**Background**
A small integrator supplies plants and construction sites with temporary surveillance. It needs a hand-pushed, battery-powered camera mast cart that one person can wheel to a blind spot, set to watch and leave. The cart also warns people nearby by siren. About 40 are built a year.

**Goals**
- Watch with the lens at least 1.75 m above the floor, reached within 30 s of arriving.
- See all round, and from the horizon to 35° below it, by remote control. Sweep from one end of the range to the other within 25 s.
- Carry a further 1 kg beside the camera.
- Send warnings to all four sides.
- Take orders by radio, or from the sites' wired keyboards (RS-485, fed with 12 V).
- Watch for 36 h on one charge, with a 25.6 V supply rated at 200 W. The sites' 29.2 V chargers clip onto open terminals.

**Constraints**
- When moved: pass under 1.9 m, with a footprint of at most 800 x 620 mm.
- Mass at most 55 kg.
- The push handle goes down below 700 mm when parked, so that the electrics can be reached.
- While watching: stand on slopes to 5° in wind to 12 m/s, both together, with a margin of 1.5 against tipping.
- Outdoor use. IP54 for battery, controls, camera, its drives and the radio; everything else sheds rain.
- One emergency stop halts all powered motion and the siren, while the picture stays on. Releasing it starts nothing.

The designer's answer:

**Tall when watching, low when moving**

Two heights pull against each other: a lens above 1.75 m and a passage of 1.9 m. With the radio antennas clear above the camera, their tips stand 211 mm over the lens. A fixed mast would therefore be 1.96 m tall, and top-heavy on every threshold. I choose a two-stage electric column with a 500 mm stroke. Lowered to the switch, the antenna tips are at 1,689 mm. Raised, the lens is at 1,978 mm.

Normally the thinner tube rises out of the thicker one, but then the joint opens upward and collects rain. I turn it over: a 116 mm square inner tube stands on the cart and a 132 mm outer tube slides over it, so the joint faces down. The tubes are 6063 extrusions with screw ports in the corners, so the end plates need only tapped ports.

At the upper switch the two sets of guides are still 177 mm apart. I allow 25 N of wind and 19 N of slope load on the mast, acting 0.6 m above them: 26 N m / 0.177 m = about 150 N at each set. Of the sixteen acetal discs, two 26 mm ones share it: about 0.15 N/mm², where acetal yields at about 60. Play matters more. With 0.05 mm a side the lens moves 0.1 / 177 x 1,086 = 0.6 mm either way. Extrusions vary by more than that, so the discs are faced to the measured gap of each pair of tubes.

The drive must fit the inner tube's 110 mm bore. A motor lying across a worm box is too long for it, so a 63 mm planetary gear motor stands in line with the screw. Three struts hang the bearing housing from the top plate, past the motor. A Tr16x8 screw at 150 rpm gives 20 mm/s, or 25 s for the stroke. It needs 7 mm x tan 16.2° = 2.03 N m per kN at a friction of 0.1, so the motor's 2.25 N m gives 1,100 N; I rate it at 1,000 N. About 22 kg rides on the mast. With 1 kg more and guide friction that is roughly 300 N. The lead is steep enough for the load to turn the screw back, so the motor has a brake.

The thrust passes down a 30 x 2 steel tube, 594 mm long. Fixed at the foot and free at the top, it buckles at about 25 kN. With the mast raised, the spindle above it is weaker: 519 mm of 11.5 mm core, held at both ends, buckles at about 6.6 kN. The tube's top gives a little: under a rigid spindle it would buckle at about 13 kN. Even if the two weaknesses added up in full, tube and spindle would bear 1 / (1/6.6 + 1/13) = 4.4 kN, three times the drive's peak of 1.4 kN. Switches open 6 mm before each hard stop.

**A cart under it**

The base is a welded steel frame with two fixed 100 mm wheels on a 406 mm track and two braked twin castors on 316 mm. The column's foot screws pass through a 6 mm base plate and the 2 mm platform into steel bearers, so the thin platform carries no bending.

The handle stands in front of the control box's lid. Its bow slides 240 mm into the legs, which brings the grip's top from 854 to 616 mm, and the whole handle then folds back by 80°. A 200 N haul at the grip puts 200 x 737 / 56 = 2,630 N on the two fold pins, which sit only 56 mm above the pivot. Hence 6 mm hardened dowels in 5 mm steel latch plates. The legs are S355 tube.

**Power for a day and a half**

Camera, lamps, radio and logic take about 16 W from the battery, my allowance with converter loss. Over 36 h that is 576 Wh. Eight 3.2 V, 30 Ah lithium iron phosphate cells hold 768 Wh and weigh 5.4 kg. Lead-acid at 35 Wh/kg would weigh 22 kg and break the mass limit. The pack lies crosswise near the fixed wheels, where its mass is low. Foam beside each cell takes up tolerance and swelling, and two polycarbonate frames hold the stack so that the busbars don't.

The lift at its current limit takes 3.4 x 25.6 = 87 W. Siren and head take about 80 W at 12 V and a keyboard up to 6 W, or 97 W through the converter. With 1 W for the relays the total is 185 W, under 200 W, behind a 10 A fuse.

**Turning the camera**

The cable has to pass through the pan axis. A hanging loop would twist on every sweep, so a hollow fixed shaft holds a capsule slip ring in its top. Two 6004 bearings carry the turning head. A worm gear motor of 1 N m walks a 24-tooth pinion round a fixed 72-tooth gear: 3 N m before losses, rated at 2.5, at 16°/s. I estimate the need at under 1 N m.

Tilt is harder, because camera and radio sit above the axis. At 30° down the camera also lies well ahead of it: with radio and cradle, 1.5 kg at a lever of about 72 mm takes 1.1 N m. The extra 1 kg, beside the camera's middle, sits 142 mm above the axis and 57 mm ahead of it. Its lever is 142 x sin 30° + 57 x cos 30° = 120 mm and it takes 1.2 N m; wind adds about 0.4. That makes 2.7 N m on the level and about 2.8 on the full slope. With the pan drive's 24-tooth pinion on a 48-tooth gear, a 1.5 N m motor would again be rated at only 2.5. At the same centre distance, 21:51 gives 3.6 N m before losses, rated at 3.0. The worms hold both positions.

The siren sits between two decks. Four folded horns face four ways, each with its own driver.

**Making forty**

At this number most pieces come from laser-cut sheet, sawn bar and the lathe, which need no tools of their own. Shells, collars and the switch shelf are powder-printed PA12, with 3 mm walls in the shells. The horn repeats four times a cart, 160 a year, and gets a mould; its flare and centre tube taper so that it pulls straight off. Motors, lead screw, bearings, castors, enclosure, cells, radio and camera modules are bought.

A coiled cord feeds the moving control box. Three coded M12 plugs serve lift, siren and head, and a capped M12 lead takes the keyboard. The stop button drops two self-holding relays, which cut lift, pan, tilt and siren. Camera and radio are fed ahead of them. Restarting takes the reset button and then a new order.

Assembly runs upward: frame and handle, column, battery, lower deck with box, siren, head, camera, radio. The lift drive is run and its switches are set on the bench before it goes in. For service, the radio comes off with its arm by two screws and the box lid swings up.

**Check against the brief**

The model that follows still lacks the outriggers called for below. It must not be released without them.

- Lens height: met, 1,978 mm looking 10° down and about 1,895 mm at full down-tilt. Time to rise: to be timed with the outriggers. The full stroke takes 25 s, but looking 10° down the lens passes 1.75 m after (1,750 - 1,478) / 20 = 14 s. That leaves 16 s of the 30 for brakes, outriggers, reset button and lift order.
- View: met, 10° above the horizon to 40° below. Pan covers 356°, and the lens's own view closes the last 4°. Sweep: met, 22 s.
- Extra 1 kg: not shown yet beside the camera's middle, 57 mm ahead of the tilt axis. Centred over the axis it would need about 2.3 N m on the full slope; beside the camera it takes 2.3 + 9.81 x 0.057 x cos 35° = 2.8 N m, against a rated 3.0. That is a thin margin on estimated wind and gear losses. Both have to be worked out before release, and a stronger tilt motor fitted if they use it up; then it has to be tested there at full down-tilt.
- Four-way warning, radio and keyboard orders: provided; loudness is to be tested.
- Supply: 200 W met; it draws 200 / 25.6 = 7.8 A through the 10 A fuse, and the sum above stays below it. The 36 h is to be tested.
- Passage: met, 1,689 mm. Footprint: met, about 685 x 557 mm with the battery leads.
- Mass: the pieces add up to about 49.5 kg, still under 55, but the outriggers come on top; to be weighed with them.
- Handle: met, 616 mm.
- Tipping: **missed**. I estimate a margin of 1.9 in a 12 m/s wind on the level, but only about 1.1 on the full 5° slope. The track is narrow for this height. Four outriggers that swing out must bring the margin to 1.5 in every direction, within the 5.5 kg and the 16 s still free, and fold inside the 800 x 620 mm; their reach has to be worked out. Until that changes, full wind and full slope must not be allowed together.
- IP54: to be tested. The radio breathes through its underside. Even a 2 mm hole left open there would let dust in, so a plug with a vent membrane is pressed into a 6 mm one. Water can't drain through that, so the test must show that none gathers inside. Column and siren only shed rain.
- Emergency stop: provided for in the circuit; to be tested on the first cart.

The battery's terminal screws are bare so that the charger can clip on. Left open, they would have only the low voltage, the fuse and the battery's protection module to guard against a short. So a flexible hood, powder-printed in TPU and glued to the insulating wall behind them, covers them from above and in front; its ends stay open for the leads. It is lifted for the charger's clips and springs back when they come off. While a charger is on, those three guards are still all there is. That hazard stays open: the buyer has to be asked whether a shrouded charging socket may replace the clips.

design.py (build123d, millimetres) builds the pieces and their assembly, and ends with product, the parts list, where each made piece names the folder of its shop programs. Its other words: bodies: what moves as one, the first standing still; joins: how the copies of a body hold; joints: a tree, each at 0 in the pose drawn; after: joints that move first; holds_by: the pair that keeps a setting, or hand, or load; stops: copies that meet at the end of a range; couples: gears, screws, belts and cables; followers: pushed along until they touch; rolls: how it runs on the floor; springs: their two ends; cables: drawn only; order: each copy with the way it comes from, and how far; show: about six seconds of the product at work; along: threaded on before the wire is fixed; yearly: how many are made in a year; spec: the ratings, loads, sizes and flows of such a product; drives: what moves each axis; tools: tool points with their payload; unit: two parts of one bought reducer or screw. Part 1 of 5:

FILE: design.py
"""Mobile surveillance camera mast cart: folding trolley, battery, lifting column, control box, siren, pan-tilt head, camera and radio."""
from functools import cache
from math import acos, asin, cos, degrees, radians, sin, tan

from build123d import *


CLEAR = {2: 2.4, 3: 3.4, 4: 4.5, 5: 5.5, 6: 6.6, 8: 9}  # ISO 273 clearance holes
PITCH = {2: 0.4, 3: 0.5, 4: 0.7, 5: 0.8, 6: 1, 8: 1.25, 10: 1.5, 16: 1.5}
PILOT = {2.9: 2.3, 3.5: 2.8, 4.2: 3.3}  # for tapping screws
WALL = 3  # printed shells
GASKET, WIDE_GASKET, SQUEEZE = 1, 2, 1.5  # gaps; a foam gasket is cut half as thick again
PIN_SEAT = 3.95  # reamed, for the knurl of a 4 mm pin in plastic
DOWEL_FIT = 0.03  # reamed so much under a pressed dowel
FORK_PLAY = 0.5  # a side, for coat and scatter, in each folded or welded fork; its screws spring the legs home
BUSH_HOLE, BUSH_BORE, CORD_D, TIE_W = 12, 6, 6.5, 3.6
STANDOFF, WASHER_T, CLINCH_HOLE, PLUG_D, REMOTE_PLUG_L = 20, 0.8, 5.4, 15, 45

# Trolley frame
PLATFORM_Z, PLATFORM_T, PLATFORM_W, PLATFORM_SKIRT = 162, 2, 360, 22
PLATFORM_X, SKIRT_X = (-205, 290), (-174, 232)
RAIL, RAIL_WALL, RAIL_Y, RAIL_X = 25, 1.5, 158, (-268, 284)
BEARER_W, BEARER_T, BEARER_L, BEARER_X = 25, 10, 332, (-165, -80, 80)
BEARER_Z = PLATFORM_Z - PLATFORM_T - BEARER_T
RAIL_Z = BEARER_Z - RAIL / 2
BEAM_W, BEAM_L = 40, 460
WHEEL_D, WHEEL_W, WHEEL_RIM, WHEEL_HUB, WHEEL_X, WHEEL_Y = 100, 30, 86, 34, 256, 203
FORK_T, FORK_TIP, FORK_HALF = 4, 14, WHEEL_HUB / 2 + FORK_PLAY
FORK_DROP = BEARER_Z - WHEEL_D / 2
CASTOR_D, CASTOR_RIM, CASTOR_H, CASTOR_TRAIL, CASTOR_GAP, CASTOR_W = 63, 52, 80, 24, 18, 16
BLOCK_X, BLOCK_W, BLOCK_TOP, HUMP_R, HUMP_TOP = (-44, 48), 34, 155, 24, 168  # x from the handle's pivot
CHEEK_T, CHEEK_SCREW_X, CHEEK_SCREW_Z = 2, (-32, 36), (108, 87)
RAIL_SCREW_X = (CHEEK_SCREW_X[0], 0)
NUT_BAR_L, NUT_BAR_W, NUT_BAR_T = 50, 16, 8
LATCH_PLATE_T, LATCH_PLATE_RIM, LATCH_PLATE_Z, STOP_BAR = 5, 10, 76, (30, 10, 40)
LATCH_PLATE_Y = RAIL_Y - RAIL / 2 - LATCH_PLATE_T

# Handle
PIVOT_X, PIVOT_Z, PIVOT_D, PIVOT_HOLE, FOLD = -228, 102, 12.7, 13, 80
OVERSWING = 1  # degrees past upright to the stop, so that the pins always find their holes
LEG_D, LEG_WALL, LEG_Y, LEG_TAIL, LEG_BEND = 28, 1.5, 123, 20, 52
LEAN, CRANK_ANGLE, CRANK_Z, CRANK_L, LEG_UPPER = 8, 42, 188, 78, 300
BOW_D, BOW_WALL, BOW_BEND, BOW_H, BOW_TAIL, BOW_PITCH = 22, 1.2, 55, 324, 19, 120  # heights from the latch pins
BOW_TRAVEL = 2 * BOW_PITCH
GUIDE_HEAD, GUIDE_SHANK, GUIDE_PIN_Z, OVERDRAW = 5, 15, 7, 1  # the bow stops OVERDRAW past its last hole
GRIP_D, COLLAR_D, COLLAR_HALF, COLLAR_LIP, LOW_COLLAR_D, LOW_COLLAR_HALF = 29, 35, 25, 3, 33, 13
CROSS_TUBE_D, CROSS_TUBE_L = 18, 217.6
CROSSBAR_D, CROSSBAR_WALL, CROSSBAR_L = 16, 1.5, 212
SOCKET_D, SOCKET_Y, COLLAR_SCREW_Y = 24, 76, 92
LATCH_Z, LATCH_PIN, LATCH_HOLE, LATCH_TRAVEL, LATCH_SLOT = 158, 6, 6.3, 10, 4.3
PLUNGER_D, PLUNGER_Y, PLUNGER_L, PLUNGER_SEAT, TRIGGER_PIN_Y = 12.5, 25, 38, 14, 38
SPRING_D, SPRING_WIRE = 11, 1

# Base plate and battery
PLATE_L, PLATE_W, PLATE_T, PLATE_BOLT_X = 262, 396, 6, 116
PLATE_TOP = PLATFORM_Z + PLATE_T
BATTERY_X, BATTERY_W, BATTERY_H, CASE_T = 209, 138, 81, 1.2
BATTERY_L = 500
LID_L = BATTERY_L + 2 * (CASE_T + FORK_PLAY)
LID_SKIRT, LID_END_SKIRT, LID_SCREW_Z, LID_SCREW_Y = 26, 19, 65, (-145, 0, 145)
END_SCREW_X, END_SCREW_Z, RATING_PLATE = 55, 69, (96, 42, 3)
LID_GASKET_T, LID_GASKET_W, LID_GAP = 5, 7, 3.2
STUD_X, STUD_Y = WHEEL_X - BATTERY_X, 120
CELL_L, CELL_W, CELL_H, CELL_POST_X, CELL_POST_H, CELL_COUNT, FIRST_CELL_Y = 120, 44, 65, 42, 3, 8, -126
LINER_T, BUSBAR_T, PAD_T, PAD_W, CELL_FRAME_T = 1, 2, 15, 16, 6
DIVIDER_T, DIVIDER_TOOTH, COVER_T = 2, (15, 32), 2
CUSHION, CELL_PLAY, CELL_FRAME_RIM, UPPER_FRAME_Z = (100, 44), 0.6, (3.1, 8), 48  # cells are held to 0.6 either way
CELL_PITCH, COVER_Z = CELL_W + DIVIDER_T + WIDE_GASKET, BATTERY_H - CASE_T - COVER_T
CELL_WINDOW = (CELL_L + 2 * CELL_PLAY, CELL_COUNT * CELL_PITCH + DIVIDER_T)
CELL_FRAME_R, CELL_FRAME_RELIEF = 2, 2.5  # routed reliefs clear the corners of the end dividers
TRAY_W, TRAY_H, TRAY_SLIT = BATTERY_W - 2 * (CASE_T + FORK_PLAY), BATTERY_H - CASE_T - LID_GAP, 2.5 * CASE_T
TERMINAL_L, TERMINAL_W, TERMINAL_Z, TERMINAL_X, TERMINAL_SCREW_X = 104, 16, 63, 25, 42
LUG_D, LUG_ANGLE, LEAD_HOLE_X, GROMMET_Z = 11, -50, 8, 36  # the grommet lies under the bar
SHIELD_L, SHIELD_T, SHIELD_FOOT = 96, 2, 4.5
FLAP_L, FLAP_T, FLAP_REACH = 90, 2, 38  # it reaches out over the leads' first bends

# Column
FOOT, FOOT_T, FOOT_BOLT = 186, 8, BEARER_X[2]
FOOT_TOP = PLATE_TOP + FOOT_T
INNER, INNER_R, INNER_WALL, INNER_L, INNER_PORT = 116, 16, 3, 820, 47
OUTER, OUTER_R, OUTER_WALL, OUTER_Z, OUTER_L, OUTER_PORT = 132, 14, 2.8, 283, 718, 58
PORT_DEPTH = 20
FLUTE_DEPTH, INNER_FLUTE_R, INNER_FLUTE_SIDE, OUTER_FLUTE_R = 0.4, 2, 40, 16
OUTER_TOP = OUTER_Z + OUTER_L
TOP_T, MOUTH_T, MOUTH_SLEEVE = 10, 6, 36
STROKE, OVERRUN, LEAD = 500, 6, 8  # the stroke lies between the end switches; each opens OVERRUN before its stop
LIFT_TRAVEL = STROKE + 2 * OVERRUN
SLIDER_D, SLIDER_PEG, SLIDER_SIDE, SLIDER_IN = 26, 10, 26, 15
SLIDER_PLAY = 0.05  # each column's sliders are faced to the measured gap of its own two tubes, less this
SLIDER_T = (OUTER - INNER) / 2 - OUTER_WALL - SLIDER_PLAY
SPINDLE_D, SPINDLE_ROOT, SPINDLE_COLLAR, SPINDLE_SQUARE, SPINDLE_TAIL = 16, 11.5, 6, 7, 10  # the square passes the M12 x 1 nut
GEARBOX_D, GEARBOX_H, GEARBOX_PILOT, GEARBOX_BOLTS, CAN_D, CAN_L, ENCODER_L = 54, 70, 8, 43, 63, 95, 20
HOUSING_D, HOUSING_H, HOUSING_FLANGE, HOUSING_FLANGE_T, STRUT_D, STRUT_L, STRUT_BOLTS = 58, 21, 94, 10, 12, 190, 78
BUFFER_T, NUT_FLANGE, NUT_BODY, NUT_SCREW_DROP = 10, 10, 24, 18
THRUST_D, THRUST_WALL, SPIGOT_D, SPIGOT_H, SPIGOT_BOLT_Z, SPIGOT_SCREW = 30, 2, 25.8, 40, 29, 7
STOP_DISC_T = 12
HOUSING_Z = OUTER_TOP - STRUT_L - HOUSING_H
THRUST_L = HOUSING_Z - BUFFER_T - NUT_FLANGE - FOOT_TOP
SEAT_LIP = 3  # behind each bearing's outer ring
SPINDLE_L = SEAT_LIP + BUFFER_T + NUT_FLANGE + NUT_BODY + LIFT_TRAVEL
STRIP_X, STRIP_T, STRIP_W, STRIP_L, STRIP_SCREW, STRIP_HOLE = -39, 8, 25, 572, 6.5, 4.2  # the switches are set 0.6 either way
CAM_L, CAM_FLAT, CAM_Y, CAM_H, CAM_RING = 32, 20, 15, 3, 40  # it presses the rollers in by 2.2 of their 2.9
CAM_Z = FOOT_TOP + THRUST_L - CAM_L / 2
END_TRIP = 2  # a switch opens when its middle is so far past the cam's
LIFT_SWITCH_Z = (CAM_Z - END_TRIP - OVERRUN, CAM_Z + END_TRIP - OVERRUN - STROKE)
END_L, END_H, END_T, END_HOLES, END_PLUNGER, END_TAB = 27.8, 15.9, 10.3, (22.2, 10.3), 6.3, (8, 0.5, 4.8)  # V3 microswitch
END_HINGE, END_SLOPE, END_LEVER, END_ROLLER, END_PRESSED, END_SWING = (-11.5, 8.2), 6.9, 25, 4.8, 5.05, 6.8
SWITCH_L, SWITCH_Y, SWITCH_T, SWITCH_PITCH, SWITCH_PLUNGER_X = 19.8, (-2.9, 7.3), 6.4, 9.5, -2.5
LEVER_HINGE, LEVER_L, LEVER_W, LEVER_SLOPE = (-8.6, 7.6), 16, 3.6, 12.5
LEVER_SWING = 10.5  # degrees; it switches at 7.5
SETTING_HOLE, NUT_PLATE = 3.4, (15, 6, 3)  # the pan switch on its nut plate is set 0.8 either way
SETTING_SLOT, SETTING_POCKET = 2.4, 16  # each tilt switch is set 1.4 either way, from outside its post
MOTOR_CABLE, SWITCH_CABLE, DRAIN, DRAIN_D = (-44, 0), (-30, 22), (40, 0), 8

# Decks and siren
DECK, DECK_T, POST_XY, POST_D, POST_L = 336, 6, 150, 12, 142
LOWER_DECK_Z = OUTER_TOP + TOP_T
UPPER_DECK_Z = LOWER_DECK_Z + DECK_T + POST_L
DECK_BOLT = 45
TIE_Z, TIE_REACH = 1040, (POST_D + BUSH_BORE) / 2
SIREN_HALF, SIREN_FACE, SIREN_H, SIREN_T, SIREN_FOLD = 159, 142, 90, 2, 45
SIREN_EAR, SIREN_TAB, SIREN_TAB_SCREW = 10.5, 22, (35, 14)
SIREN_CORNER, SIREN_WALL_HALF = ((SIREN_HALF + side * SIREN_FACE / 2) * cos(radians(SIREN_FOLD)) for side in (1, -1))
SIREN_SETBACK = 2 * SIREN_T * tan(radians(SIREN_FOLD / 2))
SIREN_FOOT_D, SIREN_FOOT_T, SIREN_NECK_D, SIREN_FOOT_H, SIREN_FOOT = 28, 12, 12, 26, (62, 115)
HORN_MOUTH, HORN_THROAT, HORN_DEPTH, HORN_SCREW, DRIVER_SCREW = (120, 76), 62, 68, (65, 40), 19
CONE_D, CONE_Z, HORN_T = 34, -4, 2.4
CONE_L, HORN_TUBE_D, HORN_TUBE_Z, HORN_FLOOR = 42, 17, -17, HORN_T - HORN_DEPTH

# Control box, from the middle of its back
BOX_X, BOX_Z, BOX_W, BOX_H, BOX_DEEP, LID_DEEP, BOX_WALL, BOX_R = -67, 910, 280, 176, 131, 43, 3, 6
RIM_W, RIM_OUT, PANEL_SINK = 9, 3, 0.8
HINGE_Y, HINGE_Z, HINGE_L, KNUCKLE_L, KNUCKLE_D, LUG_Z, LUG_T = 80, 98, 60, 36, 12, -97, 5
LID_OPEN, UNSCREWED = 136, 15 * 360  # degrees of the lid and of its screws
HANGER_X, HANGER_Y, HANGER_D, HANGER_SEAL, HANGER_GAP = (-83, -18), 100, 16, 1.5, 1.2
HANGER_L = LOWER_DECK_Z - BOX_Z - BOX_H / 2 - HANGER_GAP
SIDE_SCREW_X, SIDE_SCREW_Z, SIDE_SCREW_PITCH = -64, 15, 80
GEAR_PLATE, GEAR_PLATE_T, GEAR_PLATE_X, GEAR_PLATE_SCREW = (208, 150), 3, -13, (94, 66)
BOARD_T = 1.6
CONTROLLER, CONTROLLER_HOLES, CONTROLLER_U = (120, 100), (55, 45), 40
AMPLIFIER, AMPLIFIER_HOLES, AMPLIFIER_U = (64, 110), (24, 50), -62
BOTTOM_GLANDS, BOX_SOCKET_X, BOX_SOCKET_Z = ((-62, -55), (-105, 20)), -52, (58, 22, -14)
CONTROLS_X, STOP_Z, ROCKER_Z = -94, 40, (-15, -50)
ROCKER_CUT, ROCKER_SEAT, ROCKER_PANEL = (19.4, 13.1), (25, 19), 2  # milled for 21 x 15 rocker switches

# Pan-tilt head, from the top of the upper deck
PEDESTAL_D, PEDESTAL_H, PEDESTAL_WALL, PEDESTAL_FLOOR, PEDESTAL_FLANGE, PEDESTAL_FLANGE_T, PEDESTAL_BOLTS = 102, 60.8, 5, 10, 144, 6, 120
PAN_SHAFT_D, PAN_SHAFT_BORE, PAN_SHAFT_BOLTS, PAN_SHAFT_TOP = 20, 11, 37, 107
SLIP_RING_D, SLIP_RING_L, SLIP_RING_SEAT, SLIP_ROTOR_D, SLIP_ROTOR_OUT = 12.5, 20, 12.7, 5, 6
COUPLING_D, EYE_T = 8, 4
PAN_BEARING_Z, SPACER_L, HUB_D, HUB_FLANGE, HUB_BOLTS = (31, 59), 16, 52, 72, 62
CHASSIS_Z, CHASSIS_T = 71, 3
CHASSIS_TOP = CHASSIS_Z + CHASSIS_T
MODULE, PINION_TEETH, PAN_TEETH, TILT_PINION_TEETH, TILT_TEETH, FACE, GEAR_HUB, BACKLASH = 1, 24, 72, 21, 51, 7, 6, 0.05
PAN_GEAR_Z, PAN_GEAR_HUB, PAN_KEY_Z, PAN_CAM_Z, PAN_PINION_ANGLE = 79, 32, 91, 95, 53
PAN_CAM_T, PAN_CAM_REACH, PAN_CAM_NOSE, PAN_CAM_LOBE, PAN_CAM_ANGLE, CAM_PIN_R = 4, 20.5, 8, 90, -55, 13
FELT_T, FELT_W = 5, 3  # soft oiled wool felt, SAE F-13, pressed by 0.8
VENT_ANGLE, VENT_Z, SKIRT_BLEND = 160, 43, 8
FINGER_T, FINGER_R, FINGER_SCREW, PAN_STOP_T, PAN_STOP_SCREW = 2, 44, (12, 18), 5, (10, -55)
TOOTH_TIP, TOOTH_ROOT, TOOTH_H, TOOTH_BITE = 1, 2.6, 3, 2  # the teeth of finger and stop
ANCHOR_Z = (109, 121)
PAN_NUT_Z = PAN_CAM_Z + PAN_CAM_T
PINION_HUB, TILT_GEAR_HUB, TILT_PINION_ANGLE = 16, 36, 30
MOTOR_PLATE_T, MOTOR_HOLES, MOTOR_PLATE_POSTS, PINION_OUT = 2, ((-25, 8), (-9, 9)), ((8, 23), (-25, 23), (-8, 33)), 16
HEAD_D, HEAD_W, SKIRT_D, SKIRT_Z, SHELL_Z, SEAM_Z, SHOULDER_Z = 190, 144, 110, 49, 65, 101, 151
TIER, TIER_Z, TILT_Z, BARREL_R, WAIST_R, WAIST_HALF, SCOOP_R = (124, 112), 173, 178, 31, 24, 15, 36
PILLAR = (60, 54)
HEAD_GLAND = (15, 116)
UPRIGHT_X, UPRIGHT_T, UPRIGHT_W, UPRIGHT_R, UPRIGHT_SCREW, UPRIGHT_DOWEL = 46, 10, 72, 24, 24, 14
TILT_SHAFT_D, TILT_SHAFT_HALF, TRUNNION_D, TRUNNION_L, TRUNNION_PILOT = 28, UPRIGHT_X + UPRIGHT_T, 28, 10, 8
TILT_SEAT, TILT_JOURNAL = 36.99, 24.98  # M7 and g6 for a 6805 bearing: only its outer ring is pressed
TILT_COLLAR_D, TILT_FLOAT = 30, 0.5  # the left bearing locates the shaft and the right one floats
TILT_NECK_D, TILT_NECK_X = 25, (-25.5, 5)  # clears the gearbox of the tilt motor
TRUNNION_BOLTS, HUB_CAP_D, HUB_CAP_T = 16, 24, 2
V_RING_W, SEAL_WASHER = 6, (45, 32, 0.5)
SEAL_X = TILT_SHAFT_HALF + TRUNNION_L - V_RING_W
TILT_GEAR_X = -UPRIGHT_X + STANDOFF + MOTOR_PLATE_T - PINION_OUT
TILT_SWITCH, TRIP_PIN_ANGLE, TRIP_PIN_SEAT, TILT_STOP_R = (25.1, 144.5), -5, 12.5, 24
PAN_SWITCH, SHELF_H, SHELF_SCREW_Y, SHELF_SCREW_Z = (-29.1, 5), 6, 10, 103.2
HEAD_BOARD, HEAD_BOARD_HOLES, HEAD_BOARD_Y = (84, 50), (38, 21), -51
CRADLE_T, CRADLE_TOP, CRADLE_L, CRADLE_HUB_R = 4, 243, 76, 28
CRADLE_W = 2 * (TILT_SHAFT_HALF + TRUNNION_L + FORK_PLAY + CRADLE_T)
PAN_RANGE, TILT_RANGE, TILT_USED = (-178, 178), (-22, 32), (-20, 30)  # from stop to stop; the tilt switches trip 0.6 past what is used

# Camera and radio
BRACKET_T, BRACKET_W, BRACKET_H, BRACKET_BOLT_X, BRACKET_SCREW_Z, SADDLE_H, SADDLE_AT, SADDLE_SCREW = 2, 68, 40, 14, (264, 276), 38, 30, 16
SADDLE_W = BRACKET_W + 2 * (FORK_PLAY + BRACKET_T)
CAMERA_Z, CAMERA_BACK, CAMERA_DIP = 330, 20, 10
CAMERA_W, CAMERA_H, CAMERA_R, CAMERA_WALL, CAMERA_L, BEZEL_L, CAP_T = 84, 72, 22, 4, 127, 27, 4
CAMERA_PORT, BEZEL_SCREW_AT, CAMERA_GLAND = (31, 25), 120, (14, -8)
GASKET_STOP = 6  # a collar round each screw sets the gasket's squeeze
LAMP, LAMP_D, WINDOW_D, WINDOW_T = (18.5, 22), 14, 26, 2
SENSOR_D, SENSOR_Y = 5, -21
LENS_RING_T, SENSOR_L = 5, 6
LAMP_BOARD, LAMP_BOARD_AT, LAMP_POST_X = (70, 52), 12, 30
HOOD_GAP, HOOD_T, HOOD_L, HOOD_EDGE, HOOD_SCREW_AT = 1.5, 1.5, 178, 14, 52
RADIO_Y, RADIO_W, RADIO_Z, RADIO_H, RADIO_BACK, RADIO_FRONT = -15, 76, 228, 205, 9, 27
RADIO_RIB, RADIO_RIB_Y, RADIO_RIB_Z = (0.8, 2), (-66, 90), (18, 26)
RADIO_SCREW, RADIO_BOARD_HOLES, RADIO_FIX_Z, RADIO_GLAND_Z = (30, 94), (22, 66), (200, 280), -78
RADIO_BOSS, RADIO_BOARD_Z = 13, 11
ARM, ARM_WALL, ARM_Z, ARM_SCREW, ARM_FACE_SCREW_Z = (30, 50), 4, (157, 305), (14, 222), (210, 250)
ANTENNA_L, ANTENNA_D, ANTENNA_Y, ANTENNA_X = 187, 14, 14, 11
ANTENNA_GROOVE, ANTENNA_WASHER_T, RADIO_VENT_D = (12, 8, 1.15), 1.6, 6  # for an O-ring 8 x 1.5
BEARINGS = {"6004": (20, 27, 42, 12), "6805": (25, 28.8, 37, 7), "6201": (12, 18.4, 32, 10)}  # bore, inner ring, outside, width

X, Y, Z = Vector(1, 0, 0), Vector(0, 1, 0), Vector(0, 0, 1)
CUT = Mode.SUBTRACT


# ---------------------------------------------------------------- places and features
def pm(size):
    return (-size, size)


def polar(radius, angle):
    return (radius * cos(radians(angle)), radius * sin(radians(angle)))


def at(x=0, y=0, z=0, way=Z, across=None):
    """A place whose z points along way: out of the face, for a screw or a hole."""
    return Location(Plane((x, y, z), x_dir=across or (Y if abs(way.X) > 0.9 else X), z_dir=way))


def grid(xs, ys, zs, way=Z):
    xs, ys, zs = (v if isinstance(v, (tuple, list)) else (v,) for v in (xs, ys, zs))
    return [at(x, y, z, way) for x in xs for y in ys for z in zs]


def corners(half, z, way=Z):
    x, y = half if isinstance(half, tuple) else (half, half)
    return grid(pm(x), pm(y), z, way)


def circle_of(count, d, z, way=Z, start=0):
    return [at(*polar(d / 2, start + 360 * k / count), z, way) for k in range(count)]


def on(frames, places):
    return [f * p for f in (frames if isinstance(frames, list) else [frames]) for p in (places if isinstance(places, list) else [places])]


def raised(places, by):
    return on(places, Pos(0, 0, by))


def block(xs, ys, zs, mode=Mode.ADD):
    with Locations(tuple(sum(span) / 2 for span in (xs, ys, zs))):
        Box(*(abs(b - a) for a, b in (xs, ys, zs)), mode=mode)


def bosses(d, depth, places, mode=Mode.ADD):
    """Cylinders that reach from each place down into the work."""
    with Locations(*on(Pos(), places)):
        Cylinder(d / 2, depth, align=(Align.CENTER, Align.CENTER, Align.MAX), mode=mode)


def holes(d, depth, places):
    bosses(d, depth, places, CUT)


def blind_threads(thread, depth, places):
    """Tapped so deep, with the core hole two pitches deeper."""
    holes(thread, depth, places)
    holes(thread - PITCH[thread], depth + 2 * PITCH[thread], places)


def countersinks(thread, depth, places):
    """For ISO 10642 screws."""
    with Locations(*places):
        CounterSinkHole(CLEAR[thread] / 2, 1.12 * thread, depth, 90)


def rounded(w, h, r, plane=Plane.XY, wall=0):
    with BuildSketch(plane) as sketch:
        RectangleRounded(w, h, r)
        if wall:
            RectangleRounded(w - 2 * wall, h - 2 * wall, max(r - wall, 0.5), mode=CUT)
    return sketch.sketch


def outline(points, plane=Plane.XY, r=0):
    turn = sum(a[0] * b[1] - a[1] * b[0] for a, b in zip(points, [*points[1:], points[0]]))
    with BuildSketch(plane) as sketch:
        Polygon(*(points if turn > 0 else points[::-1]), align=None)
        if r:
            fillet(sketch.vertices(), r)
    return sketch.sketch


def level(z):
    return Plane.XY.offset(z)


def turned(outside, inside=None):
    """A body of revolution about z from (radius, z) points, both listed from the bottom up."""
    inside = inside or [(0, outside[0][1]), (0, outside[-1][1])]
    revolve(outline([*outside, *inside[::-1]], Plane.XZ), Axis.Z)


def barrel(d, z0, z1, edge=0.5):
    """Profile of a cylinder with chamfered ends; a negative edge gives a bore with lead-ins."""
    return [(d / 2 - edge, z0), (d / 2, z0 + abs(edge)), (d / 2, z1 - abs(edge)), (d / 2 - edge, z1)]


def sleeve(d, bore, length, start=0):
    with BuildPart() as part:
        with BuildSketch(level(start)):
            Circle(d / 2)
            if bore:
                Circle(bore / 2, mode=CUT)
        extrude(amount=length)
    return part.part


def channel(width, height, t, plane):
    """Section of a sheet folded to a U that stands on its back, with an inside radius of one thickness, or one and a half from 3 mm up."""
    with BuildSketch(plane) as sketch:
        with Locations((0, height)):
            RectangleRounded(width, 2 * height, 2 * t if t < 3 else 2.5 * t)
            RectangleRounded(width - 2 * t, 2 * (height - t), t if t < 3 else 1.5 * t, mode=CUT)
            Rectangle(2 * width, 2 * height, align=(Align.CENTER, Align.MIN), mode=CUT)
    return sketch.sketch


def hexagon(flats, z):
    with BuildSketch(level(z)) as sketch:
        RegularPolygon(flats / 2, 6, major_radius=False)
    return sketch.sketch


def tip_d(teeth):
    return MODULE * (teeth + 2)


def tooth_gaps(teeth):
    """The gaps of a 20 degree involute gear, with a tooth on +x."""
    pitch = MODULE * teeth / 2
    base, root = pitch * cos(radians(20)), pitch - 1.25 * MODULE
    unrolled = lambda r: degrees(tan(acos(base / r)) - acos(base / r))
    half = lambda r: 90 / teeth + degrees(BACKLASH / 2 / pitch) + unrolled(max(r, base)) - unrolled(pitch)
    radii = (root, pitch, pitch + 1.1 * MODULE)
    with BuildSketch() as gap:
        with BuildLine():
            left, right = ([polar(r, side * half(r)) for r in radii] for side in pm(1))
            ThreePointArc(*left)
            Line(left[2], right[2])
            ThreePointArc(*right[::-1])
            Line(right[0], left[0])
        make_face()
    with BuildSketch() as gaps:
        with PolarLocations(0, teeth, 180 / teeth):
            add(gap.sketch)
    return gaps.sketch


# Frames of the sub-assemblies
QUARTERS = [Rot(0, 0, 90 * k) for k in range(4)]
HALVES = QUARTERS[::2]
PIVOT = Pos(PIVOT_X, 0, 0)
KNEE = Vector(-CRANK_L * sin(radians(CRANK_ANGLE)), 0, CRANK_Z + CRANK_L * cos(radians(CRANK_ANGLE)))
LEG_WAY = Vector(-sin(radians(LEAN)), 0, cos(radians(LEAN)))
LEG_LATCHES = [Pos(KNEE + LEG_WAY * (LEG_UPPER - COLLAR_HALF)) * Rot(0, -LEAN, 0), Pos(0, 0, LATCH_Z)]
LATCHES = on(PIVOT, LEG_LATCHES)
LATCH_SIDES = on(LATCHES, HALVES)
CASTORS = grid(PIVOT_X, pm(RAIL_Y), CASTOR_H)
CASTOR_AXLE = at(-CASTOR_TRAIL, 0, CASTOR_D / 2 - CASTOR_H, Y)
STOP_BAR_AT = Pos(0, 0, PIVOT_Z) * Rot(0, 90 - FOLD, 0) * Pos(-(LEG_D * tan(radians(FOLD + OVERSWING) / 2) + STOP_BAR[0]) / 2, 0, -(LEG_D + STOP_BAR[1]) / 2)
STOP_BAR_Y = LEG_Y - 8 + STOP_BAR[2] / 2
BOW_ENDS = on(HALVES[::-1], at(0, LEG_Y, -BOW_TAIL))
GUIDE_PIN = at(BOW_D / 2, 0, GUIDE_PIN_Z, X)
WHEELS = [at(WHEEL_X, side * WHEEL_Y, WHEEL_D / 2, Y * side) for side in pm(1)]
BATTERY = Pos(BATTERY_X, 0, PLATFORM_Z)
REMOTE_PLUG = at(45, 140, PLATE_TOP + PLUG_D / 2, X)  # lies behind the column
SPLICE = at(52, -122, 197, Y)
CORD_TIE = Pos(-26, -90, 291) * Rot(0, -25, 0)
BOX = Pos(BOX_X, 0, BOX_Z)
GEAR_TRAY = at(GEAR_PLATE_X, 0, 0, -X, -Y)
CONVERTER = at(SIDE_SCREW_X, BOX_WALL - BOX_W / 2, SIDE_SCREW_Z, -Y)
SIREN = Pos(0, 0, LOWER_DECK_Z + DECK_T + SIREN_FOOT_H)
MOUTHS = on(QUARTERS, at(0, -SIREN_HALF, SIREN_T + SIREN_H / 2, -Y))
SIREN_WALLS = on(QUARTERS, Rot(0, 0, SIREN_FOLD) * at(0, SIREN_CORNER, SIREN_T + SIREN_H / 2, -Y))
HEAD = Pos(0, 0, UPPER_DECK_Z + DECK_T)
PAN_MOTOR = at(*polar(MODULE * (PAN_TEETH + PINION_TEETH) / 2, PAN_PINION_ANGLE), CHASSIS_TOP + STANDOFF + MOTOR_PLATE_T, -Z)
TILT_PINION = polar(MODULE * (TILT_TEETH + TILT_PINION_TEETH) / 2, 270 - TILT_PINION_ANGLE)
TILT_MOTOR = at(TILT_GEAR_X + PINION_OUT, TILT_PINION[0], TILT_Z + TILT_PINION[1], -X, -Y)
MOTOR_PLATES = on([PAN_MOTOR, TILT_MOTOR], at(0, 0, MOTOR_PLATE_T, -Z))
UPRIGHTS = [at(side * UPRIGHT_X, 0, TILT_Z, X * side, Y * side) for side in pm(1)]
CAMERA = Pos(0, 0, CAMERA_Z) * Rot(90 + CAMERA_DIP, 0, 0) * Pos(0, 0, -CAMERA_BACK)
BEZEL = CAMERA * Pos(0, 0, CAMERA_L + GASKET)
SADDLE = CAMERA * at(0, -CAMERA_H / 2, SADDLE_AT, -Y)
CRADLE = at(0, 0, CRADLE_TOP, -Z)
RADIO = at(CRADLE_W / 2 + ARM[0], RADIO_Y, RADIO_Z, X)

# Hole patterns that several pieces share
CELL_Y = [FIRST_CELL_Y + k * CELL_PITCH for k in range(CELL_COUNT)]
CELL_MIDDLE = sum(CELL_Y) / CELL_COUNT + WIDE_GASKET / 2
CELL_TOP = CASE_T + LINER_T + CELL_H
LID_SCREWS = on(HALVES, [*grid(BATTERY_W / 2, LID_SCREW_Y, LID_SCREW_Z, X), at(END_SCREW_X, -LID_L / 2, END_SCREW_Z, -Y)])
TERMINAL_SCREWS = grid(pm(TERMINAL_SCREW_X), CASE_T - BATTERY_L / 2, TERMINAL_Z - TERMINAL_W / 2, Y)
TERMINAL_SHIELD = Pos(0, -BATTERY_L / 2, 0)
TERMINAL_BAR = TERMINAL_SHIELD * Pos(0, -SHIELD_FOOT - TERMINAL_W / 2, TERMINAL_Z)
LUG_SEATS = on(grid(pm(TERMINAL_X), 0, -BUSBAR_T), Rot(0, 0, LUG_ANGLE))
GROMMET = at(0, -BATTERY_L / 2, GROMMET_Z, -Y)
TRAY_CORNERS = [Pos(x * TRAY_W / 2, y * BATTERY_L / 2) * turn for (x, y), turn in zip(((1, 1), (-1, 1), (-1, -1), (1, -1)), QUARTERS)]
SLIDERS = on(QUARTERS, grid(INNER / 2, pm(SLIDER_SIDE), 0, X))
SWITCH_HOLES = grid(pm(SWITCH_PITCH / 2), 0, SWITCH_T / 2)
END_SWITCH_HOLES = [at(side * END_HOLES[0] / 2, -side * END_HOLES[1] / 2, END_T) for side in pm(1)]
LIFT_SWITCHES = raised([at(STRIP_X + (STRIP_T + END_T) / 2, 0, z, X * side, Z * side) for z, side in zip(LIFT_SWITCH_Z, (1, -1))], -END_T / 2)
LIFT_SWITCH_SCREWS = [at(STRIP_X + STRIP_T / 2 + END_T, p.position.Y, p.position.Z, X) for p in on(LIFT_SWITCHES, END_SWITCH_HOLES)]
DRIVE = Pos(0, 0, HOUSING_Z + HOUSING_H)
STRIP = DRIVE * Pos(STRIP_X, 0, -HOUSING_FLANGE_T)
SIREN_FEET = corners(SIREN_FOOT, 0) + corners(SIREN_FOOT[::-1], 0)
SIREN_TAB_SCREWS = [grid(pm(SIREN_TAB_SCREW[0]), side * (SIREN_H / 2 + SIREN_T), SIREN_TAB_SCREW[1], Y * side) for side in pm(1)]  # floor, lid
SIREN_EAR_SCREWS = on(HALVES, on(SIREN_WALLS[0].inverse() * MOUTHS[2], grid(HORN_SCREW[0], pm(HORN_SCREW[1]), 0)))
HANGERS = grid(HANGER_X, pm(HANGER_Y), BOX_H / 2)
ROCKERS = grid(CONTROLS_X, BOX_W / 2 - BOX_WALL + ROCKER_PANEL, ROCKER_Z, Y)
RESET_BUTTON = at(BOX_SOCKET_X, BOX_W / 2, ROCKER_Z[1], Y)
BOX_GLANDS = [at(x, y, -BOX_H / 2, -Z) for x, y in BOTTOM_GLANDS]
BOX_SOCKETS = grid(BOX_SOCKET_X, BOX_W / 2, BOX_SOCKET_Z, Y)
LID_X = -BOX_DEEP - WIDE_GASKET
HINGES = [at(LID_X + WIDE_GASKET / 2, side * HINGE_Y, HINGE_Z, Y * side) for side in pm(1)]
LID_LUGS = grid(LID_X, pm(HINGE_Y), LUG_Z, -X)
PLATE_POSTS = [at(x, y) for x, y in MOTOR_PLATE_POSTS]
PEDESTAL_VENT = Rot(0, 0, VENT_ANGLE) * at(PEDESTAL_D / 2, 0, VENT_Z, X)
PAN_POSTS, TILT_POSTS = (on(plate * Pos(0, 0, -STANDOFF), PLATE_POSTS) for plate in MOTOR_PLATES)
HEAD_BOARD_POSTS = on(Pos(0, HEAD_BOARD_Y, 0), corners(HEAD_BOARD_HOLES, 0))
PAN_SWITCH_AT = at(*PAN_SWITCH, PAN_CAM_Z + PAN_CAM_T / 2, Z, -Y)
PAN_SWITCH_SCREWS = on(PAN_SWITCH_AT * Rot(180, 0, 0), SWITCH_HOLES)
PAN_CAM = Pos(0, 0, PAN_CAM_Z) * Rot(0, 0, PAN_CAM_ANGLE)
FINGER_SCREWS = grid(pm(FINGER_SCREW[0]), FINGER_SCREW[1], 0)
PAN_STOP_SCREWS = grid(pm(PAN_STOP_SCREW[0]), PAN_STOP_SCREW[1], 0, -Z)
SHELF = Pos(-UPRIGHT_X, 0, PAN_CAM_Z + (PAN_CAM_T + SWITCH_T) / 2)
SHELF_SCREWS = grid(-TILT_SHAFT_HALF, pm(SHELF_SCREW_Y), SHELF_SCREW_Z, -X)
TILT_AXIS = at(0, 0, TILT_Z, X)
TRIP_PIN = Rot(0, 0, TRIP_PIN_ANGLE) * at(0, -TILT_COLLAR_D / 2, UPRIGHT_X - SWITCH_T / 2, -Y)
TILT_GEAR_PIN = at(TILT_GEAR_HUB / 2, 0, TILT_GEAR_X + FACE + GEAR_HUB / 2, X)
TILT_STOPS = [at(*polar(TILT_STOP_R, angle + TRIP_PIN_ANGLE - 90 + side * degrees(asin((5 + 4) / 2 / TILT_STOP_R))), UPRIGHT_T, -Z) for side, angle in zip(pm(1), TILT_RANGE)]
SETTING_POCKETS = grid(pm(TILT_SWITCH[0]), TILT_SWITCH[1] - TILT_Z, SEAT_LIP)
TILT_SWITCH_SCREWS = on(SETTING_POCKETS, grid(0, pm(SWITCH_PITCH / 2), 0))
BRACKET_SCREWS = on(HALVES, grid(SADDLE_W / 2, 0, BRACKET_SCREW_Z, X))
BEZEL_SCREWS = on(HALVES, at(0, CAMERA_H / 2, BEZEL_SCREW_AT, Y))
BEZEL_INSERTS = on(HALVES, at(0, CAMERA_H / 2 - CAMERA_WALL - 0.05, BEZEL_SCREW_AT - CAMERA_L - GASKET, Y))
ARM_SCREWS = grid(CRADLE_W / 2 - CRADLE_T, pm(ARM_SCREW[0]), ARM_SCREW[1], -X)  # the radio comes off whole, with its arm
ARM_AT = Pos((CRADLE_W + ARM[0]) / 2, 0, ARM_Z[0])
ARM_FACE_SCREWS = grid(ARM_AT.position.X, -ARM[1] / 2, ARM_FACE_SCREW_Z, -Y)  # they close two spare threads
RADIO_FIXINGS = grid(CRADLE_W / 2 + ARM[0] + WALL, 0, RADIO_FIX_Z, X)
ANTENNAS = grid(pm(ANTENNA_Y), RADIO_H / 2, RADIO_BACK + ANTENNA_X, Y)
RADIO_GLAND = at(RADIO_W / 2, RADIO_GLAND_Z, RADIO_BACK + ANTENNA_X, X)
RADIO_VENT = at(0, -RADIO_H / 2, RADIO_BACK + ANTENNA_X, -Y)
SHELL_GLAND = at(-HEAD_W / 2, *HEAD_GLAND, -X)
CAP_GLANDS = grid(pm(CAMERA_GLAND[0]), CAMERA_GLAND[1], -GASKET - CAP_T, -Z)


def seen_from(frame, places):
    """Places of the sub-assembly in the coordinates of the piece that stands at frame."""
    return on(frame.inverse(), places)


# ---------------------------------------------------------------- trolley
def make_rail():
    with BuildPart() as rail:
        extrude(rounded(RAIL, RAIL, 2 * RAIL_WALL, Plane.YZ.offset(RAIL_X[0]), RAIL_WALL), RAIL_X[1] - RAIL_X[0])
        holes(CLEAR[5], RAIL, PIVOT * at(CHEEK_SCREW_X[1], RAIL / 2, 0, Y))
        holes(CLEAR[6], RAIL_WALL, on(PIVOT, grid(RAIL_SCREW_X, RAIL / 2, 0, Y)))
    return rail.part


def make_rail_nut_bar():
    """Lies in the rail's end, against its outer wall."""
    face = RAIL / 2 - RAIL_WALL
    with BuildPart() as bar:
        block((RAIL_X[0], RAIL_X[0] + NUT_BAR_L), (face - NUT_BAR_T, face), pm(NUT_BAR_W / 2))
        holes(6, NUT_BAR_T, on(PIVOT, grid(RAIL_SCREW_X, face, 0, Y)))
    return bar.part


def tube_plug(w, h, r, wall):
    with BuildPart() as plug:
        extrude(rounded(w, h, r), 2)
        extrude(rounded(w - 2 * wall, h - 2 * wall, r, wall=1.5), -8)
    return plug.part


def make_rail_plug():
    return tube_plug(RAIL, RAIL, 2 * RAIL_WALL, RAIL_WALL)


def make_bearer():
    with BuildPart() as bearer:
        block(pm(BEARER_W / 2), pm(BEARER_L / 2), (0, BEARER_T))
        holes(8, BEARER_T, grid(0, pm(FOOT_BOLT), BEARER_T))
        holes(5, BEARER_T, grid(0, pm(STUD_Y), BEARER_T))
    return bearer.part


def make_axle_beam():
    with BuildPart() as beam:
        block(pm(BEAM_W / 2), pm(BEAM_L / 2), (0, BEARER_T))
        holes(CLEAR[6], BEARER_T, grid(0, pm(STUD_Y), BEARER_T))
    return beam.part


def make_fork_leg():
    with BuildPart() as leg:
        with BuildSketch():
            Polygon((-FORK_TIP, 0), (FORK_TIP, 0), (BEAM_W / 2, FORK_DROP / 3), (BEAM_W / 2, FORK_DROP), (-BEAM_W / 2, FORK_DROP), (-BEAM_W / 2, FORK_DROP / 3), align=None)
            Circle(FORK_TIP)
            Circle(CLEAR[8] / 2, mode=CUT)
        extrude(amount=FORK_T)
    return leg.part


def make_platform():
    """Drawn upside down, as it lies on the brake."""
    with BuildPart() as platform:
        extrude(channel(PLATFORM_W, PLATFORM_SKIRT, PLATFORM_T, Plane.YZ.offset(SKIRT_X[0])), SKIRT_X[1] - SKIRT_X[0])
        extrude(rounded(PLATFORM_X[1] - PLATFORM_X[0], PLATFORM_W - 6 * PLATFORM_T, 8, Plane((sum(PLATFORM_X) / 2, 0, 0), X, Z)), PLATFORM_T)
        holes(10, PLATFORM_T, corners(FOOT_BOLT, PLATFORM_T) + grid(pm(PLATE_BOLT_X), 0, PLATFORM_T))
        holes(6, PLATFORM_T, grid((BEARER_X[0], BATTERY_X - STUD_X, WHEEL_X), pm(STUD_Y), PLATFORM_T))
        holes(DRAIN_D + 2, PLATFORM_T, at(*DRAIN, PLATFORM_T))
    return platform.part


def make_castor_post():
    """Welded under the rail; takes the castor's M10 stem and the handle's axle. Origin on the floor under the stem."""
    with BuildPart() as post:
        block(pm(RAIL / 2), pm(RAIL / 2), (CASTOR_H, RAIL_Z - RAIL / 2))
        holes(PIVOT_HOLE, RAIL, at(0, RAIL / 2, PIVOT_Z, Y))
        holes(10, PIVOT_Z - CASTOR_H, at(0, 0, CASTOR_H, -Z))
    return post.part


def make_latch_plate():
    """Welded to rail and post. The fold pin rides on its face through the whole fold, and drops into its hole at upright."""
    reach = LATCH_Z - PIVOT_Z + LATCH_PLATE_RIM
    with BuildPart() as plate:
        with BuildSketch():
            with Locations((0, PIVOT_Z)):
                Circle(reach)
            Polygon((0, LATCH_PLATE_Z), (BLOCK_X[1], CASTOR_H + 5), (HUMP_R, BLOCK_TOP), (0, 2 * PIVOT_Z), (-reach - 1, 2 * PIVOT_Z), (-reach - 1, PIVOT_Z + 2), (BLOCK_X[0], LATCH_PLATE_Z), align=None, mode=Mode.INTERSECT)
            with Locations((sum(BLOCK_X) / 2, (CASTOR_H + BLOCK_TOP) / 2)):
                RectangleRounded(BLOCK_X[1] - BLOCK_X[0], BLOCK_TOP - CASTOR_H, 5)
            with Locations((STOP_BAR_AT.position.X, STOP_BAR_AT.position.Z)):
                Rectangle(STOP_BAR[0] + 0.2, STOP_BAR[1] + 0.2, FOLD - 90, mode=CUT)
        extrude(amount=LATCH_PLATE_T)
        holes(PIVOT_HOLE, LATCH_PLATE_T, at(0, PIVOT_Z, LATCH_PLATE_T))
        holes(LATCH_HOLE, LATCH_PLATE_T, at(0, LATCH_Z, LATCH_PLATE_T))
        holes(CLEAR[5], LATCH_PLATE_T, at(CHEEK_SCREW_X[1], RAIL_Z, LATCH_PLATE_T))
    return plate.part


def make_handle_stop():
    """Welded through the latch plate: the folded leg lies on it, and the upright leg's tail meets its edge."""
    with BuildPart() as bar:
        Box(STOP_BAR[0], STOP_BAR[2], STOP_BAR[1])
    return bar.part


def make_far_corner_block():
    """Covers the rail's end and the castor post, between latch plate and cheek; origin on the floor under the stem."""
    room = RAIL / 2 + 0.3
    with BuildPart() as corner:
        block(BLOCK_X, (-RAIL / 2, BLOCK_W / 2), (CASTOR_H, BLOCK_TOP))
        fillet(corner.edges().filter_by(Axis.Y), 5)
        bosses(2 * HUMP_R, RAIL / 2, at(0, 0, HUMP_TOP - HUMP_R, Y))
        block((RAIL_X[0] - PIVOT_X - 1, BLOCK_X[1]), pm(RAIL / 2 + 0.15), (RAIL_Z - room, RAIL_Z + room), CUT)
        block(pm(room + 4), pm(room), (CASTOR_H, RAIL_Z), CUT)  # room for the post, the stop and their welds
        block((BLOCK_X[0], 0), (-room, 0), (CASTOR_H, PIVOT_Z - 2), CUT)
        holes(PIVOT_HOLE + 1, BLOCK_W, at(0, BLOCK_W / 2, PIVOT_Z, Y))
        holes(LATCH_HOLE + 2, LATCH_PIN, at(0, -RAIL / 2, LATCH_Z, -Y))
        holes(CLEAR[5], BLOCK_W, at(CHEEK_SCREW_X[1], BLOCK_W / 2, RAIL_Z, Y))
        holes(CLEAR[6], BLOCK_W / 2, grid(RAIL_SCREW_X, BLOCK_W / 2, RAIL_Z, Y))
        holes(PILOT[4.2], 14, grid(CHEEK_SCREW_X, BLOCK_W / 2, CHEEK_SCREW_Z, Y))
    return corner.part


def make_near_corner_block():
    with BuildPart() as corner:
        add(make_far_corner_block())
        mirror(about=Plane.XZ, mode=Mode.REPLACE)
    return corner.part


def make_cheek():
    with BuildPart() as cheek:
        with BuildSketch():
            with Locations((sum(BLOCK_X) / 2, (CASTOR_H + BLOCK_TOP) / 2)):
                RectangleRounded(BLOCK_X[1] - BLOCK_X[0], BLOCK_TOP - CASTOR_H, 5)
            with Locations((0, PIVOT_Z + 2)):
                SlotOverall(20, 5, mode=CUT)
            with Locations((sum(BLOCK_X) / 2, CHEEK_SCREW_Z[1] + 2)):
                SlotOverall(46, 4, mode=CUT)
        extrude(amount=CHEEK_T)
        holes(CLEAR[5], CHEEK_T, at(CHEEK_SCREW_X[1], RAIL_Z, CHEEK_T))
        holes(CLEAR[6], CHEEK_T, grid(RAIL_SCREW_X, RAIL_Z, CHEEK_T))
        holes(4.8, CHEEK_T, grid(CHEEK_SCREW_X, CHEEK_SCREW_Z, CHEEK_T))
    return cheek.part


def make_wheel_centre():
    web, rim, half = 5, WHEEL_RIM / 2, WHEEL_W / 2
    with BuildPart() as centre:
        side = [(11, WHEEL_HUB / 2 - 0.3), (13, web), (rim - 12, web), (rim - 8, half), (rim, half)]
        turned([(r, -z) for r, z in side] + side[::-1], [(6.1, z) for z in pm(WHEEL_HUB / 2 - 0.3)])
    return centre.part


def tyre(d, rim, width):
    with BuildPart() as tread:
        Cylinder(d / 2, width)
        fillet(tread.edges().filter_by(GeomType.CIRCLE), (d - rim) / 2 - 1)
        Hole(rim / 2)
    return tread.part


def make_wheel_tyre():
    return tyre(WHEEL_D, WHEEL_RIM, WHEEL_W)


def make_wheel_sleeve():
    return lathe_piece(barrel(12, *pm(WHEEL_HUB / 2), 0.3), [(4.1, z) for z in pm(WHEEL_HUB / 2)])


def make_castor_stem():
    with BuildPart() as stem:
        turned([(6, -22), (6, -19), (4, -19), (4, -3), (5, -3), (5, 12)])
        extrude(hexagon(22, -5), 5)
    return stem.part


def make_castor_fork():
    axle = CASTOR_AXLE.position
    with BuildPart() as fork:
        bosses(34, 10, at(0, 0, -5.05))
        extrude(outline([(14, -10), (12, -32), (axle.X + 6, axle.Z - 11), (axle.X - 12, axle.Z - 7), (-64, -40), (-62, -32), (-36, -12)], Plane.XZ, 3), CASTOR_GAP / 2 - 0.3, both=True)
        extrude(outline([(-70, -44), (-58, -39), (-58, -34), (-70, -39)], Plane.XZ, 1), 26, both=True)  # brake pedal
        holes(8.1, 19, at())
        holes(12.4, 3.4, at(0, 0, -18.9))
        holes(8.2, CASTOR_GAP, raised(CASTOR_AXLE, CASTOR_GAP / 2))
    return fork.part

def make_castor_wheels():
    inner, outer, rim = CASTOR_GAP / 2, CASTOR_GAP / 2 + CASTOR_W, CASTOR_RIM / 2
    with BuildPart() as pair:
        side = [(7, outer), (9, outer - 4), (rim - 6, outer - 4), (rim - 4, outer), (rim, outer), (rim, inner), (4, inner)]
        turned([(r, -z) for r, z in side] + side[::-1])
    return pair.part


def make_castor_tyre():
    return tyre(CASTOR_D, CASTOR_RIM, CASTOR_W)


# ---------------------------------------------------------------- handle
def bent_tube(points, radius, d, bore):
    with BuildPart() as tube:
        with BuildLine() as path:
            FilletPolyline(*points, radius=radius)
        with BuildSketch(Plane(points[0], X, Z)):
            Circle(d / 2)
            Circle(bore / 2, mode=CUT)
        sweep(path=path.wire())
    return tube.part


def make_handle_leg():
    with BuildPart() as leg:
        add(bent_tube([(0, 0, PIVOT_Z - LEG_TAIL), (0, 0, CRANK_Z), KNEE, KNEE + LEG_WAY * LEG_UPPER], LEG_BEND, LEG_D, LEG_D - 2 * LEG_WALL))
        holes(PIVOT_HOLE, 2 * LEG_D, at(0, LEG_D, PIVOT_Z, Y))
        holes(LATCH_HOLE, 2 * LEG_D, on(LEG_LATCHES, at(0, LEG_D, 0, Y)))
    return leg.part


def make_leg_plug():
    bore = LEG_D / 2 - LEG_WALL + 0.2
    return lathe_piece([(bore - 0.5, -8), (bore, -7), (bore, 0), (LEG_D / 2 - 0.5, 0), (LEG_D / 2 - 1.5, 1.5)], [(bore - 2, -8), (bore - 2, -0.5), (0, -0.5), (0, 1.5)])


def bow_path(start):
    return [(0, -LEG_Y, start), (0, -LEG_Y, BOW_H), (0, LEG_Y, BOW_H), (0, LEG_Y, start)]


def make_handle_bow():
    with BuildPart() as bow:
        add(bent_tube(bow_path(-BOW_TAIL), BOW_BEND, BOW_D, BOW_D - 2 * BOW_WALL))
        holes(LATCH_HOLE, 2 * LEG_Y, grid(0, LEG_Y, (0, BOW_PITCH, BOW_TRAVEL), Y))
        holes(3, BOW_D, on(BOW_ENDS, GUIDE_PIN))
    return bow.part


LEG_BORE, BOW_BORE = LEG_D - 2 * LEG_WALL, BOW_D - 2 * BOW_WALL
BOW_GUIDE_PROFILE = [*barrel(LEG_BORE - 0.4, -GUIDE_HEAD, 0, 1)[:2], (LEG_BORE / 2 - 0.2, 0), (BOW_BORE / 2 - 0.1, 0), *barrel(BOW_BORE - 0.2, 0, GUIDE_SHANK, 1)[2:]]


def make_bow_guide():
    """Fills the bow's end; its head runs in the leg and stops under the upper collar's liner."""
    with BuildPart() as guide:
        turned(BOW_GUIDE_PROFILE)
        holes(3, BOW_D, GUIDE_PIN)
    return guide.part


def make_handle_grip():
    return bent_tube(bow_path(COLLAR_HALF + COLLAR_LIP + BOW_TRAVEL), BOW_BEND, GRIP_D, BOW_D + 0.1)


def make_handle_axle():
    half = RAIL_Y + BLOCK_W / 2 - 0.5
    return sleeve(PIVOT_D, 0, 2 * half, -half)


def make_cross_tube():
    return sleeve(CROSS_TUBE_D, PIVOT_HOLE, CROSS_TUBE_L, -CROSS_TUBE_L / 2)


def make_crossbar():
    with BuildPart() as bar:
        bosses(CROSSBAR_D, CROSSBAR_L, at(0, CROSSBAR_L / 2, 0, Y))
        holes(CROSSBAR_D - 2 * CROSSBAR_WALL, CROSSBAR_L, at(0, CROSSBAR_L / 2, 0, Y))
        with BuildSketch(Plane.YZ):
            with Locations(*[(y, 0) for y in pm(TRIGGER_PIN_Y - LATCH_TRAVEL / 2)]):
                SlotCenterToCenter(LATCH_TRAVEL, LATCH_SLOT)
        extrude(amount=CROSSBAR_D, both=True, mode=CUT)
        holes(PILOT[2.9], CROSSBAR_D, grid(-CROSSBAR_D, pm(COLLAR_SCREW_Y), 0, -X))
    return bar.part


def leg_collar(d, half, lip):
    """A tee that sits on the leg and takes the crossbar's end."""
    with BuildPart() as collar:
        turned(barrel(d, -half, half + lip, 0.8))
        bosses(SOCKET_D, LEG_Y - SOCKET_Y, at(0, 0, 0, Y))
        if lip:  # web under the socket
            extrude(outline([(0, 0), (SOCKET_Y - LEG_Y + 1, 0), (SOCKET_Y - LEG_Y + 1, -18), (-d / 2, 2 - half), (0, 2 - half)], Plane.YZ), 4, both=True)
        add(lathe_piece(barrel(LEG_D + 0.4, -half, half, -0.6)), mode=CUT)
        if lip:  # liner that guides the bow inside the leg
            turned([*barrel(LEG_BORE - 0.3, OVERDRAW - BOW_TAIL, half, 0.2)[:2], (LEG_BORE / 2 - 0.15, half)])
            holes(BOW_D + 0.4, 2 * half + lip, at(0, 0, half + lip))
            holes(4, d, at(d, 0, GUIDE_PIN_Z - BOW_TAIL, X))  # way in for the guide's pin; the leg closes it
        holes(CROSSBAR_D + 0.3, CROSSBAR_L / 2 - SOCKET_Y, at(0, SOCKET_Y - LEG_Y, 0, -Y))
        holes(LATCH_HOLE + 0.2, LEG_Y, at(0, 0 if lip else COLLAR_D, 0, Y))
        holes(CLEAR[3], 2 * SOCKET_D, at(SOCKET_D, COLLAR_SCREW_Y - LEG_Y, 0, X))
        holes(6.5, 2, on(Pos(0, COLLAR_SCREW_Y - LEG_Y, 0), on(HALVES, at(SOCKET_D / 2 + 0.5, 0, 0, X))))
    return collar.part


def make_upper_collar():
    return leg_collar(COLLAR_D, COLLAR_HALF, COLLAR_LIP)


def make_lower_collar():
    return leg_collar(LOW_COLLAR_D, LOW_COLLAR_HALF, 0)


def make_trigger():
    with BuildPart() as trigger:
        bosses(SOCKET_D, 38, at(0, 27, 0, Y))
        chamfer(trigger.edges().filter_by(GeomType.CIRCLE), 1.5)
        extrude(outline([(-9, -5), (25, -5), (12, -18), (10, -34), (-5, -34)], Plane.YZ, 3), 5, both=True)
        holes(CROSSBAR_D + 0.6, 38, at(0, 27, 0, Y))
        holes(4.1, 2 * SOCKET_D, at(SOCKET_D, 0, 0, X))
    return trigger.part


PLUNGER_PROFILE = barrel(PLUNGER_D, 0, PLUNGER_L)


def make_latch_plunger():
    with BuildPart() as plunger:
        turned(PLUNGER_PROFILE)
        holes(LATCH_PIN - DOWEL_FIT, PLUNGER_SEAT + 2, at(0, 0, PLUNGER_L))
        holes(4 - DOWEL_FIT, 2 * PLUNGER_D, at(PLUNGER_D, 0, TRIGGER_PIN_Y - PLUNGER_Y, X))
    return plunger.part


def make_latch_spring():
    return sleeve(SPRING_D, SPRING_D - 2 * SPRING_WIRE, 2 * PLUNGER_Y)


# ---------------------------------------------------------------- base plate and battery
def make_base_plate():
    with BuildPart() as plate:
        extrude(rounded(PLATE_L, PLATE_W, 14), PLATE_T)
        holes(CLEAR[8], PLATE_T, corners(FOOT_BOLT, PLATE_T) + grid(pm(PLATE_BOLT_X), 0, PLATE_T))
        holes(DRAIN_D + 2, PLATE_T, at(*DRAIN, PLATE_T))
    return plate.part
